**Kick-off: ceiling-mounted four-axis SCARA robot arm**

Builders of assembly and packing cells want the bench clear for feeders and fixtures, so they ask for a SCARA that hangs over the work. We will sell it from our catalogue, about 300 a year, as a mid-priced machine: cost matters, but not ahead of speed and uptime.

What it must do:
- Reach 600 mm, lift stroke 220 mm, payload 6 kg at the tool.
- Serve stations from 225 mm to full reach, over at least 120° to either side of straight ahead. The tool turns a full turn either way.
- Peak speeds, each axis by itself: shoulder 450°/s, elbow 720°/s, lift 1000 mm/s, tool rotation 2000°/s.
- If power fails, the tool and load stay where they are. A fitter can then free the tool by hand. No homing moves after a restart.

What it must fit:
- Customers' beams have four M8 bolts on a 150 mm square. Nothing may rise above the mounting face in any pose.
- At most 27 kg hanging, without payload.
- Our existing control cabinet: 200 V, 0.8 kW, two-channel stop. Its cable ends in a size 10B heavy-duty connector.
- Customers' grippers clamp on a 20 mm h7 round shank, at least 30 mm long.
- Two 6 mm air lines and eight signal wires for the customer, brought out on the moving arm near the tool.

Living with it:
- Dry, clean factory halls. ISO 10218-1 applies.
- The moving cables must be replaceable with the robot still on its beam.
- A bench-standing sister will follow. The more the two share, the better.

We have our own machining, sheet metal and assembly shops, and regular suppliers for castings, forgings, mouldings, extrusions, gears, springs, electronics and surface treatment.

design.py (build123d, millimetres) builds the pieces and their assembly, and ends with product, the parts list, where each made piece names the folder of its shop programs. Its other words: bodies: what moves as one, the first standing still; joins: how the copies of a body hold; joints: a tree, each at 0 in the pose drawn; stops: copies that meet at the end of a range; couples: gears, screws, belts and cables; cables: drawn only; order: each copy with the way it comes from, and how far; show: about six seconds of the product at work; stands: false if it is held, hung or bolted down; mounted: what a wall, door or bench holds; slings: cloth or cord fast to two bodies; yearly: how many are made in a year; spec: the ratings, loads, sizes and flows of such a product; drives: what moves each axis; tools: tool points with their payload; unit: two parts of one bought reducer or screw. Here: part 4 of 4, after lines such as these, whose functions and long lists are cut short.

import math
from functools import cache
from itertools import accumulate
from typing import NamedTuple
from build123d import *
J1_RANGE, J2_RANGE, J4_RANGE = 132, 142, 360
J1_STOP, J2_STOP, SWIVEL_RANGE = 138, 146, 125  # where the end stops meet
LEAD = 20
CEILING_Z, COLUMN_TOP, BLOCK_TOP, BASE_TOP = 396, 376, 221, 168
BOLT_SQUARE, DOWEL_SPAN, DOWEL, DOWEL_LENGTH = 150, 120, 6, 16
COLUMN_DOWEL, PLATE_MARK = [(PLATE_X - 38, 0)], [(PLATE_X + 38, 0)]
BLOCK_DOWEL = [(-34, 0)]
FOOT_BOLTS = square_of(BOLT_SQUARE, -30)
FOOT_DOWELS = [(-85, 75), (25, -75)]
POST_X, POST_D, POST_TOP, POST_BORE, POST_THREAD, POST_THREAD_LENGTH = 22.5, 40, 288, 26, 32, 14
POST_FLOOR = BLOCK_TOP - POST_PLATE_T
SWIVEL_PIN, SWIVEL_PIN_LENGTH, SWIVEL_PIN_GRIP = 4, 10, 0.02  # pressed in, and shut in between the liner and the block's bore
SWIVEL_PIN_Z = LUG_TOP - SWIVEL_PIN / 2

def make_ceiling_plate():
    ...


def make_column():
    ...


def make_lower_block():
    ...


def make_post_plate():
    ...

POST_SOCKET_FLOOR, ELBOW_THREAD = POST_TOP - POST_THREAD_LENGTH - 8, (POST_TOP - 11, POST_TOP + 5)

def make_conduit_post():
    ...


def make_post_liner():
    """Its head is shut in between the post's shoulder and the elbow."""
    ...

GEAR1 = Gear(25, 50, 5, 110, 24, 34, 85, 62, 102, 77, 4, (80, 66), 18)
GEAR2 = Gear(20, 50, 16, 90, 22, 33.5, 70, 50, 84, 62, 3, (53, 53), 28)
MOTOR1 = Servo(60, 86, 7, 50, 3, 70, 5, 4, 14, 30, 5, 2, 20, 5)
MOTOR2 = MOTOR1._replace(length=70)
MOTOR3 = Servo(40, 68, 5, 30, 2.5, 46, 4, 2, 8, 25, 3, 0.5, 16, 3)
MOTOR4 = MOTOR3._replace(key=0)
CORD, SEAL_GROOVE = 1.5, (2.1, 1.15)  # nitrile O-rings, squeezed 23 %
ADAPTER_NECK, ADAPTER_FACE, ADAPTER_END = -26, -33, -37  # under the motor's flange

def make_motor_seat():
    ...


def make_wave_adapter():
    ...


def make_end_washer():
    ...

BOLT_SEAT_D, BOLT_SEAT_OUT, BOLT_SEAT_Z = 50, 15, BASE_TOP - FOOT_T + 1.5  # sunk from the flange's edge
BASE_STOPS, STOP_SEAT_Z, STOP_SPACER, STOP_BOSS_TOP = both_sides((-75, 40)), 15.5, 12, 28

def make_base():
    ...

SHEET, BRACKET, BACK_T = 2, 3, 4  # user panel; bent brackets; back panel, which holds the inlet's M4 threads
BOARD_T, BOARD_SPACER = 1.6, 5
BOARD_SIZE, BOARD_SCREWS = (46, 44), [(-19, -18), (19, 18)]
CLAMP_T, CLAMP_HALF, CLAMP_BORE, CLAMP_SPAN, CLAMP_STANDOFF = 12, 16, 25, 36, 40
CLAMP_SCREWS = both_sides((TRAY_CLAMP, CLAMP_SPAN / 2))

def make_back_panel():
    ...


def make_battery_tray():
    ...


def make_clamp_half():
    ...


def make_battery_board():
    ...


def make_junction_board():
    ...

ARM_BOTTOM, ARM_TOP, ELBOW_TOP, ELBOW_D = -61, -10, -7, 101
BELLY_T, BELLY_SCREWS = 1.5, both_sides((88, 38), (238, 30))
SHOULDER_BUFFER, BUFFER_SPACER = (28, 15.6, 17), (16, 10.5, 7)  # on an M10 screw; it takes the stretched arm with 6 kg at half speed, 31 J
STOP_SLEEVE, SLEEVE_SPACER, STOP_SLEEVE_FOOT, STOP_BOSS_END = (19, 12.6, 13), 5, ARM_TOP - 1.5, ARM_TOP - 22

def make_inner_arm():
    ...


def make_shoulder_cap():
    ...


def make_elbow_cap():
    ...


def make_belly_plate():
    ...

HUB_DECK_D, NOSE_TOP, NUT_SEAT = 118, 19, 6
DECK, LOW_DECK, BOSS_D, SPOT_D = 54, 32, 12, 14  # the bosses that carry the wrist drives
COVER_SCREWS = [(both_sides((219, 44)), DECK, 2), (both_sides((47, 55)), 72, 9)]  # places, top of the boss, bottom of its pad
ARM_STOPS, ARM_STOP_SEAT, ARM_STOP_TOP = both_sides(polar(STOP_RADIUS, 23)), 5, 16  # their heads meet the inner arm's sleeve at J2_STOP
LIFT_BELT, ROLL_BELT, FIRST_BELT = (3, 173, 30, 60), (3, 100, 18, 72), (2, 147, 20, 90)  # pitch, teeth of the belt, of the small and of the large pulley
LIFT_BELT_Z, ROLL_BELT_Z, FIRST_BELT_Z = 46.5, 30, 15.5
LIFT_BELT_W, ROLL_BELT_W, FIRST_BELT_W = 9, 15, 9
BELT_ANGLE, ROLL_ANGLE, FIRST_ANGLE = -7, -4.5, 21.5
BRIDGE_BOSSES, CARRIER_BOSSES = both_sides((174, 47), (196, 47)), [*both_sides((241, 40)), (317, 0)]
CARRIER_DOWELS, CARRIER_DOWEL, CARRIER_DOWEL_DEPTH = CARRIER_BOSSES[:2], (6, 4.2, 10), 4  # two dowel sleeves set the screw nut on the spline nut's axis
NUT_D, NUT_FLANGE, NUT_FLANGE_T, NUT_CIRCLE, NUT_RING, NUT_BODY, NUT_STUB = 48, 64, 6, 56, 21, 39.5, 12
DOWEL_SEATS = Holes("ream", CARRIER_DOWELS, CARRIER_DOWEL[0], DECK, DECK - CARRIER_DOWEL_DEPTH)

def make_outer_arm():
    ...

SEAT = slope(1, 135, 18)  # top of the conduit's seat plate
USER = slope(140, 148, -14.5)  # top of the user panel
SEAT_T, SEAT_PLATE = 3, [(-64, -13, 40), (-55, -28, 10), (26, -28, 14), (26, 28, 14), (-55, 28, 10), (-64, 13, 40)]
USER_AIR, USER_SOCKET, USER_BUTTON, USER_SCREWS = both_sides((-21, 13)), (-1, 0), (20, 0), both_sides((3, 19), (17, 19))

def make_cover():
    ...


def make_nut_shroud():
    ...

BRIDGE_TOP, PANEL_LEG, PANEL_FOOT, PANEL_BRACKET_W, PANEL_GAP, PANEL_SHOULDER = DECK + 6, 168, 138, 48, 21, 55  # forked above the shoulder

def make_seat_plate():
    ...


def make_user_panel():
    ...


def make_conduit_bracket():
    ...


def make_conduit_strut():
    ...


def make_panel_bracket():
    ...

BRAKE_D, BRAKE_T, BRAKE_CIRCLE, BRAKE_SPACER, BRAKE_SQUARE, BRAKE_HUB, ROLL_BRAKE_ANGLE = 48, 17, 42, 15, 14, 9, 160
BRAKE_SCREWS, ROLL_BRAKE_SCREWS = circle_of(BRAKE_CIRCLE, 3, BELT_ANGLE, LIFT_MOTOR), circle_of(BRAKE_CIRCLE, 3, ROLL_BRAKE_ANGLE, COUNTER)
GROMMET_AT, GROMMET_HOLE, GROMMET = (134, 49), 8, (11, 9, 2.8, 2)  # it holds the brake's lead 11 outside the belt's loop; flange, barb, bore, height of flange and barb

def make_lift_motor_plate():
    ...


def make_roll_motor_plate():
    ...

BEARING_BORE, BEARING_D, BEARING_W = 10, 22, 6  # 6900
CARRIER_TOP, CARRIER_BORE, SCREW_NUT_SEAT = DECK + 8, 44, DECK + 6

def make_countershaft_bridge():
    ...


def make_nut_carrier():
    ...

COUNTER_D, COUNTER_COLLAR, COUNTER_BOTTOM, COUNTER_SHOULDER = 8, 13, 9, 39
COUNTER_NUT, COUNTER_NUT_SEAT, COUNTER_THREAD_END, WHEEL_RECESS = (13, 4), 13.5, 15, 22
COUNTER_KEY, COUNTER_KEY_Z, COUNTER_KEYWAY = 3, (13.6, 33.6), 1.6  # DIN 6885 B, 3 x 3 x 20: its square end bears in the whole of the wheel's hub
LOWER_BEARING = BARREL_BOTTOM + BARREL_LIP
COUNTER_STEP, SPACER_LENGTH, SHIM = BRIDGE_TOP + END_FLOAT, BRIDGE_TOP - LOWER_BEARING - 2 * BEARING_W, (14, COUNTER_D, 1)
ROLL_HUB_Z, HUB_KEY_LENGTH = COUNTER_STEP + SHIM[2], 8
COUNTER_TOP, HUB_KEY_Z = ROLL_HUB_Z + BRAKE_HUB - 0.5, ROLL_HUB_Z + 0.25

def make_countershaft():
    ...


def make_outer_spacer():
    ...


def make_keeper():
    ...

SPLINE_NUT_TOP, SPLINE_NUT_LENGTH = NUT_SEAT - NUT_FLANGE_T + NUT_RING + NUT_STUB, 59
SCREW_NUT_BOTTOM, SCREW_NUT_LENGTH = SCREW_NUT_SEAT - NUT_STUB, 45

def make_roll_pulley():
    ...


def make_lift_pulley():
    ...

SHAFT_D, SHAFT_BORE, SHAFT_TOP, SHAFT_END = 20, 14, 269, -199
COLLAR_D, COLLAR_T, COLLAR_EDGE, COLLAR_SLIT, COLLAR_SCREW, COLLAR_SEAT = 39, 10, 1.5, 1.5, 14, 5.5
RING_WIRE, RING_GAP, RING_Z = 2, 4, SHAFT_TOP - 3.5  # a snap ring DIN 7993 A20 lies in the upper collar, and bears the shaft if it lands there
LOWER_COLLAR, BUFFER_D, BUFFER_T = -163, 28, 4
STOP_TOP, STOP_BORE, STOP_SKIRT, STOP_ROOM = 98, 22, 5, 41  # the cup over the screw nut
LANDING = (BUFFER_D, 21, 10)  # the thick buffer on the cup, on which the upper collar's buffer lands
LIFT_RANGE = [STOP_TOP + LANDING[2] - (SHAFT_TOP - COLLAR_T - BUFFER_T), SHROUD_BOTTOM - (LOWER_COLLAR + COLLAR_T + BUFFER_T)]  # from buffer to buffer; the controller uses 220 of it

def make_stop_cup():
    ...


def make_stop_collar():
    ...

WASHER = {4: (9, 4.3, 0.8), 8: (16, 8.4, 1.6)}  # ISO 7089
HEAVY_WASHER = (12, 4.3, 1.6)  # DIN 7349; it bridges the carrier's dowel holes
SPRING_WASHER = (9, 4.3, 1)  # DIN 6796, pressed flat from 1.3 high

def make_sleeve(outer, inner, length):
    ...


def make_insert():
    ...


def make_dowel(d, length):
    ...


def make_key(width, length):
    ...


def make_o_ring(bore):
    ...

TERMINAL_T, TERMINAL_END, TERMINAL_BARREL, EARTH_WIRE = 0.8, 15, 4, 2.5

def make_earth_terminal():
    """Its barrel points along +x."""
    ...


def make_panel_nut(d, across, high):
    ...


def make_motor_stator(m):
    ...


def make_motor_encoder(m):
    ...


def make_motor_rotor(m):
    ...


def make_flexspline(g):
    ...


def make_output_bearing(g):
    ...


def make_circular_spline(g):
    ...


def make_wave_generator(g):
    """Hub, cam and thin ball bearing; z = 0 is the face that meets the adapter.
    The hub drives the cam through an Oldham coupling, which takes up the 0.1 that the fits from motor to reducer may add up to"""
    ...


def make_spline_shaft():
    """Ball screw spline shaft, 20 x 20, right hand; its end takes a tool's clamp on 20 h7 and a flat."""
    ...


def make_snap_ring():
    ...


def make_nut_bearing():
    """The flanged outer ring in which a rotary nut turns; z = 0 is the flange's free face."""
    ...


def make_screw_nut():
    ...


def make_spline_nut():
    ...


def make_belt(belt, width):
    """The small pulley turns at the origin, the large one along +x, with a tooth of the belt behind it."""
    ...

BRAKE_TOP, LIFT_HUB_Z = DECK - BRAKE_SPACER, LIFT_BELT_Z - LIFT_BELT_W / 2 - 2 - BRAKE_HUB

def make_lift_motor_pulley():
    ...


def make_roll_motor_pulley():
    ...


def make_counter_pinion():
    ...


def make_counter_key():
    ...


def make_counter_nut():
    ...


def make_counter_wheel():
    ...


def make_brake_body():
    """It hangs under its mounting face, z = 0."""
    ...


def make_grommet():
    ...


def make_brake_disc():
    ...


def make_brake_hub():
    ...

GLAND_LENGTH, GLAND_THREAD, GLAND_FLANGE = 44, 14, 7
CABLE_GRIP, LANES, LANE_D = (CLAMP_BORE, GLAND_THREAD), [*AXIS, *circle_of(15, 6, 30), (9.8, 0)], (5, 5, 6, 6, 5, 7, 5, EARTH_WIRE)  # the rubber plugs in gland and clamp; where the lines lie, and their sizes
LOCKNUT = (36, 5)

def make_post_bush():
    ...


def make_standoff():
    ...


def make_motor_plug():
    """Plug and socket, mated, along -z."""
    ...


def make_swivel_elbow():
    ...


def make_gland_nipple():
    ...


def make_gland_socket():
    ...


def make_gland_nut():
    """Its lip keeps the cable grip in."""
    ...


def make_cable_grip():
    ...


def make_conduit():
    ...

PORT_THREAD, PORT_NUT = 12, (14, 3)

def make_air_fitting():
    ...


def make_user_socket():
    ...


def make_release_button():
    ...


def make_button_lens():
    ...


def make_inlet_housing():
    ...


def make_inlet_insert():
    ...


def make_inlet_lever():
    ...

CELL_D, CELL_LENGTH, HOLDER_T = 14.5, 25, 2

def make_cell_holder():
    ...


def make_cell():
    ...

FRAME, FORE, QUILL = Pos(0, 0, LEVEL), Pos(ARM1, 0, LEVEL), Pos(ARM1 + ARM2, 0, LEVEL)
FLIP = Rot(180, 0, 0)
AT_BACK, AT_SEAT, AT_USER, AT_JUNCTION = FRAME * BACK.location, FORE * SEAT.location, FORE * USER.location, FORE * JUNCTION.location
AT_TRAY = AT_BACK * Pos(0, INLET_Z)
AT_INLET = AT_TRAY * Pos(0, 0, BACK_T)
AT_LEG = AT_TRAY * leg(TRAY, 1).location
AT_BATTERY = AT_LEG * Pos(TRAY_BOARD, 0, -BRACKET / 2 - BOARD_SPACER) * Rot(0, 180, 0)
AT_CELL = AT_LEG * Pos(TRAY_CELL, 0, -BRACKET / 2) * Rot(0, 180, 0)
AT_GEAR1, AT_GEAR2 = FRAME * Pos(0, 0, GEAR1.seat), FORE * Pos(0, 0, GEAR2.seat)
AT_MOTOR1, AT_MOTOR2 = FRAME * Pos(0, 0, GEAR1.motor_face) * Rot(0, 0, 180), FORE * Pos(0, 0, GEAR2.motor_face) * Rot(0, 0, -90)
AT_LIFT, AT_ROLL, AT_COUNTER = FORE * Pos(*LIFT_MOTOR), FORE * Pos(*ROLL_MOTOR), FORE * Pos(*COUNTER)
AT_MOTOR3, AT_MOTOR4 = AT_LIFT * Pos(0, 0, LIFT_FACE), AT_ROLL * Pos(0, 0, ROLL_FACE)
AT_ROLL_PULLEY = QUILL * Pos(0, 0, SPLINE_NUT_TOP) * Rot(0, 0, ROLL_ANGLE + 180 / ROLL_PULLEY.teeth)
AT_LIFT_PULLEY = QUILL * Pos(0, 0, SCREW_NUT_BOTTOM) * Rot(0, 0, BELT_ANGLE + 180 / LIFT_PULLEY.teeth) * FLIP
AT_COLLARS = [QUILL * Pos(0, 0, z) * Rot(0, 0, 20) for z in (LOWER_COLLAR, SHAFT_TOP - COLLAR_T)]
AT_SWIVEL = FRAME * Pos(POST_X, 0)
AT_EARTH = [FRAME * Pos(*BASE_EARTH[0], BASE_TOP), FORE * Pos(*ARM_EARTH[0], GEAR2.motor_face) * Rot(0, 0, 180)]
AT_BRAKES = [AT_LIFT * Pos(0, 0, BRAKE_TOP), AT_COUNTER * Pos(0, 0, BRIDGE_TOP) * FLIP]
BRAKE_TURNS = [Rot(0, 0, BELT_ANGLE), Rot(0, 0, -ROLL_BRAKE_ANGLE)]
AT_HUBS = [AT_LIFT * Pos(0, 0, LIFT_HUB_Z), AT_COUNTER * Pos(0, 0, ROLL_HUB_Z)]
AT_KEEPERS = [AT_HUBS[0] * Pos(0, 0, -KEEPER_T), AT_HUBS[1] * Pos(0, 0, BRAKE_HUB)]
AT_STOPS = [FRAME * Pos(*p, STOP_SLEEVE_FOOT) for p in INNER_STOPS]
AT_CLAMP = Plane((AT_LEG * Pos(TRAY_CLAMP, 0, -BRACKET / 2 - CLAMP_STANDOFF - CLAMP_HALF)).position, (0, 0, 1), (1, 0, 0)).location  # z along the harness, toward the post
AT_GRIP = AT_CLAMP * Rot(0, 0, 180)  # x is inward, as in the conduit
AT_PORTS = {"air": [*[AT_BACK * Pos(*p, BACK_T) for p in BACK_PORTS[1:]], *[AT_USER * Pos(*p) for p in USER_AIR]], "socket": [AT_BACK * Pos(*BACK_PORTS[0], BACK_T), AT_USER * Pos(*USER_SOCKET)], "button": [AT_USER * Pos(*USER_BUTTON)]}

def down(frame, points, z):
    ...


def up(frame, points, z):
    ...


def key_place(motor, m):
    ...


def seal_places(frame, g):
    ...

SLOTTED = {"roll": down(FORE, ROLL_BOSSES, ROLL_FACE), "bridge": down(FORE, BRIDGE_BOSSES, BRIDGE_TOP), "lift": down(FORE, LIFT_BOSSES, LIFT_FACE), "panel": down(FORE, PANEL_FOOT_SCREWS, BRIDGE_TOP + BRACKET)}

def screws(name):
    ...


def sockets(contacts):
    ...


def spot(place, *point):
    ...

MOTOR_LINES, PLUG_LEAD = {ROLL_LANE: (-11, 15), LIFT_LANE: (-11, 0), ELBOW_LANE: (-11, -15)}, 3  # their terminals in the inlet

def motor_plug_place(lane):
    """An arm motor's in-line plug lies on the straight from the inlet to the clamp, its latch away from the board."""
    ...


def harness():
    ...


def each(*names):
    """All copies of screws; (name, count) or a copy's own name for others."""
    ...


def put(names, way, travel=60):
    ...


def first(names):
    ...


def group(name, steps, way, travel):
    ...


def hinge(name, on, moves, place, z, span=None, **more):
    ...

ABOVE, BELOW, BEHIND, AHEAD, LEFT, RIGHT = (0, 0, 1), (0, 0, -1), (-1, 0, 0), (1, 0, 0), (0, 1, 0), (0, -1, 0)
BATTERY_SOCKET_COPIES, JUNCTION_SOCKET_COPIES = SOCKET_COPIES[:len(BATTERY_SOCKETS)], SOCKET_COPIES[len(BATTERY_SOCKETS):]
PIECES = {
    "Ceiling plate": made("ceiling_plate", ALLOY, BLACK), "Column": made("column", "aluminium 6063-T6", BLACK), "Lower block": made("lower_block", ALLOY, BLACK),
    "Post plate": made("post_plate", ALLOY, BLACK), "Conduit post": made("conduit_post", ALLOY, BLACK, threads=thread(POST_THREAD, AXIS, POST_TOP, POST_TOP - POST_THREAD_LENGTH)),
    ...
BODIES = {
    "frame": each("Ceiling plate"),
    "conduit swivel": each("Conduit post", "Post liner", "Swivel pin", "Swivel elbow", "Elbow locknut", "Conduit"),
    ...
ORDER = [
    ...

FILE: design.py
    put("Shoulder spline screw", BELOW), put("Shoulder cap", BELOW), put("Shoulder cap screw", BELOW),
    # The conduit is slid over the long ends, whose plugs are staggered. They are fed down the elbow and the post and out of the base's window; then its ends are pushed into the sockets.
    {"put": each("Conduit"), "in_place": "threaded"},
    # The back panel is built on the bench. It is plugged, and the clamp is shut on the harness, while it stands outside the window; the slack then coils up over the shoulder's motor.
    *group("back panel", [
        first("Back panel"), put("Air fitting-1, Air fitting-2, User socket-1", BEHIND), put("Panel nut-1, Panel nut-2, Panel nut-5", AHEAD),
        put(["Inlet housing", "Inlet insert", ("Inlet lever", 2)], BEHIND), put("Inlet screw", BEHIND),
        *group("battery tray", [
            first("Battery tray"), put("Board spacer-1, Board spacer-2", LEFT), *group("battery board", [first("Battery board"), put(BATTERY_SOCKET_COPIES, LEFT, 20)], LEFT, 40),
            put("Board screw-1, Board screw-2", LEFT), put("Cell holder", LEFT), put("Cell holder screw", LEFT), put("Cell", LEFT), put([("Standoff", 2)], LEFT), put("Standoff screw", RIGHT)], AHEAD, 40),
        put("Tray screw", BEHIND), *[put(f"Motor plug-{k}", AHEAD, 110) for k in (1, 2, 3)],
        put("Clamp half-1", LEFT), put("Cable grip-2", LEFT), put("Clamp half-2", LEFT), put("Clamp screw", LEFT)], BEHIND, 100),
    put("Back panel screw", BEHIND)]

if __name__ == "__main__":
    assembly = Compound(children=[
        FRAME * make_ceiling_plate(),  # Ceiling plate-1
        FRAME * make_column(),  # Column-1
        FRAME * make_lower_block(),  # Lower block-1
        AT_SWIVEL * make_post_plate(),  # Post plate-1
        AT_SWIVEL * make_conduit_post(),  # Conduit post-1
        AT_SWIVEL * make_post_liner(),  # Post liner-1
        AT_SWIVEL * make_post_bush(),  # Post bush-1
        AT_SWIVEL * Location((POST_BORE / 2 + 0.2, 0, SWIVEL_PIN_Z), (0, 90, 0)) * make_dowel(SWIVEL_PIN, SWIVEL_PIN_LENGTH),  # Swivel pin-1
        AT_SWIVEL * Pos(0, 0, ELBOW_THREAD[1]) * make_panel_nut(POST_THREAD, *LOCKNUT),  # Elbow locknut-1
        AT_SWIVEL * make_swivel_elbow(),  # Swivel elbow-1
        FRAME * make_conduit(),  # Conduit-1
        *[FRAME * Pos(*p, z - DOWEL_LENGTH / 2) * make_dowel(DOWEL, DOWEL_LENGTH) for points, z in ((BLOCK_DOWEL, BLOCK_TOP), (COLUMN_DOWEL, COLUMN_TOP), (FOOT_DOWELS, BASE_TOP)) for p in points],  # Dowel
        *[at * make_standoff() for at in up(AT_LEG, CLAMP_SCREWS, -BRACKET / 2)],  # Standoff
        *[AT_CLAMP * Location((0, 0, -CLAMP_T / 2), (0, 0, a)) * make_clamp_half() for a in (0, 180)],  # Clamp half
        AT_GRIP * Location((0, 0, -CABLE_GRIP[1] / 2), (0, 180, 0)) * make_cable_grip(),  # Cable grip-2
        FRAME * make_base(),  # Base-1
        *[FRAME * Pos(*p, STOP_SEAT_Z - STOP_SPACER) * make_sleeve(13, 8.4, STOP_SPACER) for p in BASE_STOPS],  # Stop spacer
        *[at * make_sleeve(*WASHER[8]) for at in up(FRAME, FOOT_BOLTS, BOLT_SEAT_Z)],  # Foot washer
        FRAME * make_motor_seat(),  # Motor seat-1
        *[at * Pos(0, 0, -SEAL_GROOVE[1] / 2) * make_o_ring(MOTOR1.pilot) for at in (AT_MOTOR1, AT_MOTOR2)],  # Motor seal
        AT_MOTOR1 * make_motor_stator(MOTOR1),  # Shoulder motor stator-1
        AT_MOTOR1 * make_motor_rotor(MOTOR1),  # Shoulder motor rotor-1
        AT_MOTOR1 * make_motor_encoder(MOTOR1),  # Shoulder encoder-1
        *[key_place(at, MOTOR1) * make_key(MOTOR1.key, MOTOR1.key_length) for at in (AT_MOTOR1, AT_MOTOR2)],  # Motor key
        *[at * make_wave_adapter() for at in (AT_MOTOR1, AT_MOTOR2)],  # Wave adapter
        *[at * Pos(0, 0, ADAPTER_END) * make_end_washer() for at in (AT_MOTOR1, AT_MOTOR2)],  # End washer
        AT_MOTOR1 * Pos(0, 0, ADAPTER_FACE) * make_wave_generator(GEAR1),  # Shoulder wave generator-1
        AT_GEAR1 * make_flexspline(GEAR1),  # Shoulder flexspline-1
        AT_GEAR1 * make_output_bearing(GEAR1),  # Shoulder output bearing-1
        AT_GEAR1 * make_circular_spline(GEAR1),  # Shoulder circular spline-1
        seal_places(FRAME, GEAR1)[0] * make_o_ring(GEAR1.seals[0]),  # Shoulder seat seal-1
        seal_places(FRAME, GEAR1)[1] * make_o_ring(GEAR1.seals[1]),  # Shoulder output seal-1
        AT_BACK * make_back_panel(),  # Back panel-1
        AT_INLET * make_inlet_housing(),  # Inlet housing-1
        AT_INLET * make_inlet_insert(),  # Inlet insert-1
        *[AT_INLET * Rot(0, 0, a) * make_inlet_lever() for a in (0, 180)],  # Inlet lever
        *[motor_plug_place(lane) * make_motor_plug() for lane in MOTOR_LINES],  # Motor plug
        *[at * make_air_fitting() for at in AT_PORTS["air"]],  # Air fitting
        *[at * make_user_socket() for at in AT_PORTS["socket"]],  # User socket
        AT_PORTS["button"][0] * make_release_button(),  # Release button-1
        AT_PORTS["button"][0] * make_button_lens(),  # Button lens-1
        *[at * Pos(0, 0, -BACK_T if at.position.X < 0 else -SHEET) * make_panel_nut(PORT_THREAD, *PORT_NUT) for places in AT_PORTS.values() for at in places],  # Panel nut
        AT_TRAY * make_battery_tray(),  # Battery tray-1
        AT_BATTERY * make_battery_board(),  # Battery board-1
        AT_JUNCTION * make_junction_board(),  # Junction board-1
        *[board * Pos(*p, -BOARD_SPACER) * make_sleeve(5.5, 3.2, BOARD_SPACER) for board in (AT_BATTERY, AT_JUNCTION) for p in BOARD_SCREWS],  # Board spacer
        *sockets(2),  # Socket 2 way
        *sockets(4),  # Socket 4 way
        *sockets(6),  # Socket 6 way
        *sockets(12),  # Socket 12 way
        *sockets(14),  # Socket 14 way
        AT_CELL * make_cell_holder(),  # Cell holder-1
        AT_CELL * Pos(0, 0, HOLDER_T + CELL_D / 2) * make_cell(),  # Cell-1
        FRAME * make_inner_arm(),  # Inner arm-1
        FRAME * Pos(0, 0, ARM_BOTTOM) * make_shoulder_cap(),  # Shoulder cap-1
        FRAME * Pos(0, 0, ARM_BOTTOM - BELLY_T) * make_belly_plate(),  # Belly plate-1
        FORE * Pos(0, 0, ARM_BOTTOM - BELLY_T) * make_elbow_cap(),  # Elbow cap-1
        AT_STOPS[0] * make_sleeve(*SHOULDER_BUFFER),  # Shoulder buffer-1
        AT_STOPS[0] * make_sleeve(*BUFFER_SPACER),  # Buffer spacer-1
        AT_STOPS[1] * make_sleeve(*STOP_SLEEVE),  # Stop sleeve-1
        AT_STOPS[1] * make_sleeve(13, 8.4, SLEEVE_SPACER),  # Sleeve spacer-1
        FORE * make_outer_arm(),  # Outer arm-1
        *[FORE * Pos(*p, ARM_STOP_SEAT) * FLIP * make_sleeve(*WASHER[8]) for p in ARM_STOPS],  # Stop washer
        AT_MOTOR2 * make_motor_stator(MOTOR2),  # Elbow motor stator-1
        AT_MOTOR2 * make_motor_rotor(MOTOR2),  # Elbow motor rotor-1
        AT_MOTOR2 * make_motor_encoder(MOTOR2),  # Elbow encoder-1
        AT_MOTOR2 * Pos(0, 0, ADAPTER_FACE) * make_wave_generator(GEAR2),  # Elbow wave generator-1
        AT_GEAR2 * make_flexspline(GEAR2),  # Elbow flexspline-1
        AT_GEAR2 * make_output_bearing(GEAR2),  # Elbow output bearing-1
        AT_GEAR2 * make_circular_spline(GEAR2),  # Elbow circular spline-1
        *[at * make_o_ring(GEAR2.seals[0]) for at in seal_places(FORE, GEAR2)],  # Elbow seal
        FORE * Pos(0, 0, DECK) * make_lift_motor_plate(),  # Lift motor plate-1
        FORE * Pos(*GROMMET_AT, DECK) * make_grommet(),  # Grommet-1
        AT_MOTOR3 * make_motor_stator(MOTOR3),  # Lift motor stator-1
        AT_MOTOR3 * make_motor_rotor(MOTOR3),  # Lift motor rotor-1
        AT_MOTOR3 * make_motor_encoder(MOTOR3),  # Lift encoder-1
        key_place(AT_MOTOR3, MOTOR3) * make_key(MOTOR3.key, MOTOR3.key_length),  # Pulley key-1
        AT_LIFT * make_lift_motor_pulley(),  # Lift motor pulley-1
        *[at * make_brake_hub() for at in AT_HUBS],  # Brake hub
        *[at * make_brake_disc() for at in AT_BRAKES],  # Brake disc
        *[at * turn * make_brake_body() for at, turn in zip(AT_BRAKES, BRAKE_TURNS)],  # Brake
        *[FORE * Pos(*p, BRAKE_TOP) * make_sleeve(5.5, 3.2, BRAKE_SPACER) for p in BRAKE_SCREWS],  # Brake spacer
        AT_LIFT * Location((0, 0, LIFT_BELT_Z), (0, 0, BELT_ANGLE)) * make_belt(LIFT_BELT, LIFT_BELT_W),  # Lift belt-1
        FORE * Pos(0, 0, LOW_DECK) * make_roll_motor_plate(),  # Roll motor plate-1
        AT_MOTOR4 * Rot(0, 0, 180) * make_motor_stator(MOTOR4),  # Roll motor stator-1
        AT_MOTOR4 * make_motor_rotor(MOTOR4),  # Roll motor rotor-1
        AT_MOTOR4 * Rot(0, 0, 180) * make_motor_encoder(MOTOR4),  # Roll encoder-1
        AT_ROLL * make_roll_motor_pulley(),  # Roll motor pulley-1
        AT_ROLL * Location((0, 0, FIRST_BELT_Z), (0, 0, FIRST_ANGLE)) * make_belt(FIRST_BELT, FIRST_BELT_W),  # First belt-1
        FORE * make_countershaft_bridge(),  # Countershaft bridge-1
        AT_COUNTER * make_countershaft(),  # Countershaft-1
        *[AT_COUNTER * Pos(0, 0, z) * make_sleeve(BEARING_D, BEARING_BORE, BEARING_W) for z in (LOWER_BEARING, BRIDGE_TOP - BEARING_W)],  # Counter bearing
        AT_COUNTER * Pos(0, 0, LOWER_BEARING + BEARING_W) * make_outer_spacer(),  # Outer spacer-1
        AT_COUNTER * Pos(0, 0, COUNTER_STEP) * make_sleeve(*SHIM),  # Hub shim-1
        AT_COUNTER * Pos(COUNTER_D / 2 - COUNTER_KEYWAY, 0, HUB_KEY_Z) * make_key(COUNTER_KEY, HUB_KEY_LENGTH),  # Hub key-1
        AT_COUNTER * make_counter_wheel(),  # Counter wheel-1
        AT_COUNTER * make_counter_key(),  # Counter key-1
        AT_COUNTER * Pos(0, 0, COUNTER_NUT_SEAT - COUNTER_NUT[1]) * make_counter_nut(),  # Counter nut-1
        AT_COUNTER * make_counter_pinion(),  # Counter pinion-1
        *[at * make_keeper() for at in AT_KEEPERS],  # Keeper
        AT_COUNTER * Location((0, 0, ROLL_BELT_Z), (0, 0, ROLL_ANGLE)) * make_belt(ROLL_BELT, ROLL_BELT_W),  # Roll belt-1
        QUILL * Pos(0, 0, NUT_SEAT - NUT_FLANGE_T) * make_nut_bearing(),  # Spline nut bearing-1
        QUILL * Pos(0, 0, SPLINE_NUT_TOP) * make_spline_nut(),  # Spline nut-1
        AT_ROLL_PULLEY * make_roll_pulley(),  # Roll pulley-1
        FORE * make_nut_carrier(),  # Nut carrier-1
        *[at * make_sleeve(*CARRIER_DOWEL) for at in down(FORE, CARRIER_DOWELS, DOWEL_SEATS.end)],  # Carrier dowel
        *[at * make_sleeve(*HEAVY_WASHER) for at in down(FORE, CARRIER_BOSSES, CARRIER_TOP)],  # Carrier washer
        QUILL * Pos(0, 0, SCREW_NUT_SEAT) * make_nut_bearing(),  # Screw nut bearing-1
        QUILL * Pos(0, 0, SCREW_NUT_BOTTOM) * make_screw_nut(),  # Screw nut-1
        QUILL * make_stop_cup(),  # Stop cup-1
        QUILL * Pos(0, 0, STOP_TOP) * make_sleeve(*LANDING),  # Landing buffer-1
        AT_LIFT_PULLEY * make_lift_pulley(),  # Lift pulley-1
        QUILL * make_spline_shaft(),  # Shaft-1
        *[at * make_stop_collar() for at in AT_COLLARS],  # Stop collar
        QUILL * Pos(0, 0, RING_Z) * make_snap_ring(),  # Snap ring-1
        *[QUILL * Pos(0, 0, z) * make_sleeve(BUFFER_D, SHAFT_D - 0.4, BUFFER_T) for z in (LOWER_COLLAR + COLLAR_T, SHAFT_TOP - COLLAR_T - BUFFER_T)],  # Buffer
        *[at * make_sleeve(*WASHER[4]) for places in SLOTTED.values() for at in places],  # Slot washer
        *[at * make_earth_terminal() for at in AT_EARTH],  # Earth terminal
        *[at * Pos(0, 0, TERMINAL_T) * make_sleeve(*SPRING_WASHER) for at in AT_EARTH],  # Earth washer
        FORE * make_conduit_bracket(),  # Conduit bracket-1
        FORE * make_conduit_strut(),  # Conduit strut-1
        AT_SEAT * make_seat_plate(),  # Seat plate-1
        AT_SEAT * make_gland_nipple(),  # Gland nipple-1
        AT_SEAT * make_gland_socket(),  # Gland socket-1
        AT_SEAT * make_cable_grip(),  # Cable grip-1

        AT_SEAT * Pos(0, 0, -SEAT_T - 2 * BRACKET) * make_gland_nut(),  # Gland nut-1
        FORE * make_panel_bracket(),  # Panel bracket-1
        AT_USER * make_user_panel(),  # User panel-1
        FORE * make_cover(),  # Cover-1
        *[FORE * Pos(*p, top) * FLIP * make_insert() for at, top, _ in COVER_SCREWS for p in at],  # Cover insert
        QUILL * make_nut_shroud(),  # Nut shroud-1
        *screws("Ceiling plate screw"),  # Ceiling plate screw
        *screws("Column screw"),  # Column screw
        *screws("Post plate screw"),  # Post plate screw
        *screws("Standoff screw"),  # Standoff screw
        *screws("Clamp screw"),  # Clamp screw
        *screws("Foot bolt"),  # Foot bolt
        *screws("Shoulder stop screw"),  # Shoulder stop screw
        *screws("Shoulder motor screw"),  # Shoulder motor screw
        *screws("Shoulder ring screw"),  # Shoulder ring screw
        *screws("Shoulder spline screw"),  # Shoulder spline screw
        *screws("Shoulder cam screw"),  # Shoulder cam screw
        *screws("Elbow cam screw"),  # Elbow cam screw
        *screws("Shaft end screw"),  # Shaft end screw
        *screws("Back panel screw"),  # Back panel screw
        *screws("Inlet screw"),  # Inlet screw
        *screws("Tray screw"),  # Tray screw
        *screws("Cell holder screw"),  # Cell holder screw
        *screws("Board screw"),  # Board screw
        *screws("Shoulder cap screw"),  # Shoulder cap screw
        *screws("Belly screw"),  # Belly screw
        *screws("Elbow cap screw"),  # Elbow cap screw
        *screws("Shoulder buffer screw"),  # Shoulder buffer screw
        *screws("Stop sleeve screw"),  # Stop sleeve screw
        *screws("Elbow spline screw"),  # Elbow spline screw
        *screws("Elbow ring screw"),  # Elbow ring screw
        *screws("Elbow motor screw"),  # Elbow motor screw
        *screws("Elbow stop screw"),  # Elbow stop screw
        *screws("Spline nut screw"),  # Spline nut screw
        *screws("Screw nut screw"),  # Screw nut screw
        *screws("Roll pulley screw"),  # Roll pulley screw
        *screws("Lift pulley screw"),  # Lift pulley screw
        *screws("Carrier screw"),  # Carrier screw
        *screws("Roll plate screw"),  # Roll plate screw
        *screws("Bridge screw"),  # Bridge screw
        *screws("Lift plate screw"),  # Lift plate screw
        *screws("Lift motor screw"),  # Lift motor screw
        *screws("Roll motor screw"),  # Roll motor screw
        *screws("Brake screw"),  # Brake screw
        *screws("Roll brake screw"),  # Roll brake screw
        *screws("Keeper screw"),  # Keeper screw
        *screws("Pulley set screw"),  # Pulley set screw
        *screws("Conduit bracket screw"),  # Conduit bracket screw
        *screws("Panel bracket screw"),  # Panel bracket screw
        *screws("Earth screw"),  # Earth screw
        *screws("User panel screw"),  # User panel screw
        *screws("Cover screw"),  # Cover screw
        *screws("Shroud screw"),  # Shroud screw
        *screws("Collar screw"),  # Collar screw
    ])

product = {
    "name": "Ceiling-mounted SCARA robot, 600 mm, 6 kg",
    "yearly": 300,
    "pieces": PIECES,
    "bodies": BODIES,
    # The inserts are set with heat, and the stop cup's glue is retaining compound
    "joins": [*[[copy, "Cover-1", "press"] for copy in each(("Cover insert", 4))], ["Cell-1", "Cell holder-1", "snap"], *[[copy, "Shaft-1", "press"] for copy in each(("Buffer", 2))],
              *[[copy, "Shaft-1", "clamp"] for copy in each(("Stop collar", 2))], ["Stop cup-1", "Screw nut bearing-1", "glue"], ["Landing buffer-1", "Stop cup-1", "glue"], ["Snap ring-1", "Shaft-1", "snap"], ["Grommet-1", "Lift motor plate-1", "snap"],
              ["Cable grip-1", "Gland nipple-1", "press"], *[[copy, "Cable grip-2", "clamp"] for copy in each(("Clamp half", 2))], ["Post bush-1", "Post plate-1", "press"], ["Swivel pin-1", "Conduit post-1", "press"],
              *[[f"{sleeve}-1", f"{sleeve} screw-1", "press"] for sleeve in ("Shoulder buffer", "Stop sleeve")], *[[copy, "Outer arm-1", "press"] for copy in each(("Carrier dowel", 2))],
              *[[copy, "Column-1" if copy == "Dowel-2" else "Lower block-1", "press"] for copy in each(("Dowel", 4))],
              *[[copy, "Battery board-1", "solder"] for copy in BATTERY_SOCKET_COPIES], *[[copy, "Junction board-1", "solder"] for copy in JUNCTION_SOCKET_COPIES]],
    # Shoulder and elbow each have their whole range. The outer arm is level with the base, so the controller also keeps their sum within 228 degrees either way: 86 of the shoulder at the folded elbow.
    # The nose then stays 20 clear of base, inlet hood, levers, M12 plug and air tubes, if the lines turn up to the ceiling within 120 of the back panel.
    # Near each limit it holds the speed to what the drive can brake before it.
    "joints": [
        hinge("shoulder", "frame", "inner arm", FRAME, -8, J1_RANGE),
        hinge("elbow", "inner arm", "outer arm", FORE, 4, J2_RANGE),
        hinge("roll", "outer arm", "spline nut", QUILL, 10, J4_RANGE),
        {"name": "lift", "type": "slide", "on": "spline nut", "moves": "shaft", "at": list(QUILL.position), "axis": [0, 0, 1], "range": LIFT_RANGE},
        hinge("shoulder rotor", "frame", "shoulder rotor", AT_MOTOR1, 20), hinge("elbow rotor", "outer arm", "elbow rotor", AT_MOTOR2, 20),
        hinge("screw nut", "outer arm", "screw nut", QUILL, 70), hinge("lift rotor", "outer arm", "lift rotor", AT_MOTOR3, 20),
        hinge("countershaft", "outer arm", "countershaft", AT_COUNTER, 51), hinge("roll rotor", "outer arm", "roll rotor", AT_MOTOR4, 20),
        hinge("conduit swivel", "frame", "conduit swivel", AT_SWIVEL, POST_FLOOR, SWIVEL_RANGE),
        hinge("gland swivel", "outer arm", "gland swivel", AT_SEAT, GLAND_FLANGE + 6, J2_RANGE, axis=list(SEAT.z_dir))],
    "stops": [
        {"joint": "lift", "at": LIFT_RANGE[0], "between": ["Buffer-2", "Landing buffer-1"]}, {"joint": "lift", "at": LIFT_RANGE[1], "between": ["Buffer-1", "Nut shroud-1"]},
        *[{"joint": "shoulder", "at": side * J1_STOP, "between": ["Shoulder buffer-1", f"Shoulder stop screw-{k}"]} for k, side in ((1, -1), (2, 1))],
        *[{"joint": "elbow", "at": side * J2_STOP, "between": [f"Elbow stop screw-{k}", "Stop sleeve-1"]} for k, side in ((1, -1), (2, 1))],
        *[{"joint": "conduit swivel", "at": side * SWIVEL_RANGE, "between": ["Swivel pin-1", "Post plate-1"]} for side in (-1, 1)]],
    "couples": [
        {"follows": "shoulder rotor", "drive": "shoulder", "ratio": GEAR1.ratio + 1, "between": ["Shoulder wave generator-1", "Shoulder circular spline-1"], "unit": True},
        {"follows": "elbow rotor", "drive": "elbow", "ratio": -GEAR2.ratio - 1, "between": ["Elbow wave generator-1", "Elbow circular spline-1"], "unit": True},
        # The screw nut also turns degree for degree with the roll, so that the shaft keeps its height
        {"follows": "screw nut", "drive": "lift", "ratio": -360 / LEAD, "between": ["Screw nut-1", "Shaft-1"], "unit": True},
        {"follows": "lift rotor", "drive": "screw nut", "between": ["Lift motor pulley-1", "Lift pulley-1"], "belt": "Lift belt-1"},
        {"follows": "countershaft", "drive": "roll", "between": ["Counter pinion-1", "Roll pulley-1"], "belt": "Roll belt-1"},
        {"follows": "roll rotor", "drive": "countershaft", "between": ["Roll motor pulley-1", "Counter wheel-1"], "belt": "First belt-1"},
        # The conduit draws both swivels round, not at a fixed ratio. The post reaches its stop at about 122 of the shoulder; from there the slack conduit bends
        {"follows": "conduit swivel", "drive": "shoulder", "ratio": SWIVEL_RANGE / J1_RANGE, "cable": True},
        {"follows": "gland swivel", "drive": "elbow", "ratio": -1, "cable": True}],
    "slings": [["Conduit-1", "conduit swivel", "gland swivel"]],  # the sockets' claws hold it, and it is slack in every pose
    # The speeds are each axis's peak by itself, at about 6000 rpm, the shoulder's at 3825; where lift and roll run together the controller slows both.
    "drives": [
        {"joint": "shoulder", "by": ["Shoulder motor stator-1", "Shoulder motor rotor-1"], "rated": 39, "peak": 98, "speed": 450, "brake": False},
        {"joint": "elbow", "by": ["Elbow motor stator-1", "Elbow motor rotor-1"], "rated": 23, "peak": 56, "speed": 720, "brake": False},
        {"joint": "lift", "by": ["Lift motor stator-1", "Lift motor rotor-1"], "rated": 150, "peak": 450, "speed": 1000, "brake": True, "with": "roll"},
        {"joint": "roll", "by": ["Roll motor stator-1", "Roll motor rotor-1"], "rated": 5, "peak": 12, "speed": 2000, "brake": True}],  # the roll's peak is what its second belt bears
    "tools": [{"on": "Shaft-1", "at": list(spot(QUILL, 0, 0, SHAFT_END)), "payload_kg": 6}],
    # Supply: all rails come through the inlet from the controller's cabinet, which holds their fuses. Its two-channel stop circuit cuts the four drives and the brake output;
    #   a drive that is cut shorts its motor's windings, which brakes shoulder and elbow.
    #   Earth: yellow wires from the inlet's two earth terminals to a screw in the base and one in the outer arm. The inner arm holds nothing electric.
    #   Drives 1 to 4, 200 V three-phase with earth: 2.8 A (8.4 peak), 1.6 A (4.8), 0.9 A (2.8) and 0.9 A (2.8); orange cables to the motors' plugs, those for the arm by way of in-line plugs.
    #   Encoders, 5 V 0.5 A, one RS-485 pair each: green cable to the battery board's J1; J2 to the shoulder's encoder; J3 by the trunk to the junction board's J1,
    #   whose J2, J3 and J4 go to the elbow's, the lift's and the roll's.
    #   Encoder backup, 3.6 V 0.2 mA: the cell on the battery board's J4 (J5 takes the new one first), through a diode and 100 ohms, so that it is neither charged nor shorted.
    #   Brakes, 24 V 0.5 A: the controller's brake output or the release button (J6) feeds both coils (J5 lift, J7 roll), with a free-wheel diode; the button's lamp shows that they are open.
    #   The button's wire gets its 24 V from the cabinet or from the fused battery beside it, through a diode each; a third, in the brake output, keeps the pressed button from feeding the cabinet.
    #   The load sinks while the button is pressed: a line printed on the cover in front of it tells the fitter to hold the load first.
    #   User lines, 8 x 2 A at 30 V, and two 6 mm air tubes: from the back panel to the user panel.
    "cables": harness(),
    "order": ORDER,
    "show": [
        {"move": {"shoulder": -50, "elbow": -60, "lift": 60}, "seconds": 1.0}, {"move": {"lift": -110}, "seconds": 0.6}, {"move": {"lift": 80}, "seconds": 0.6},
        {"move": {"shoulder": 35, "elbow": 90, "roll": 180}, "seconds": 1.5}, {"move": {"lift": -110}, "seconds": 0.6}, {"move": {"lift": 60}, "seconds": 0.6},
        {"move": {"shoulder": 0, "elbow": 0, "lift": 0, "roll": 0}, "seconds": 1.1}],
    "stands": False,
    "mounted": ["Ceiling plate-1"],
    "spec": {"grams": 24000, "volts": 200, "watts": 800, "mates": [["Ceiling plate-1", "holes 150"]],  # 17 kg, and an estimated 7 kg of bracket
             "loads": [{"on": "Shaft-1", "newtons": 60, "way": [0, 0, -1], "at": list(spot(QUILL, 0, 0, SHAFT_END))},
                       {"on": "User panel-1", "newtons": 100, "way": list(-USER.z_dir), "at": list(spot(AT_USER, USER_AIR[0][0], 0, 0))},
                       {"on": "Seat plate-1", "newtons": 100, "way": [-1, 0, 0], "at": list(AT_SEAT.position)}]},
}
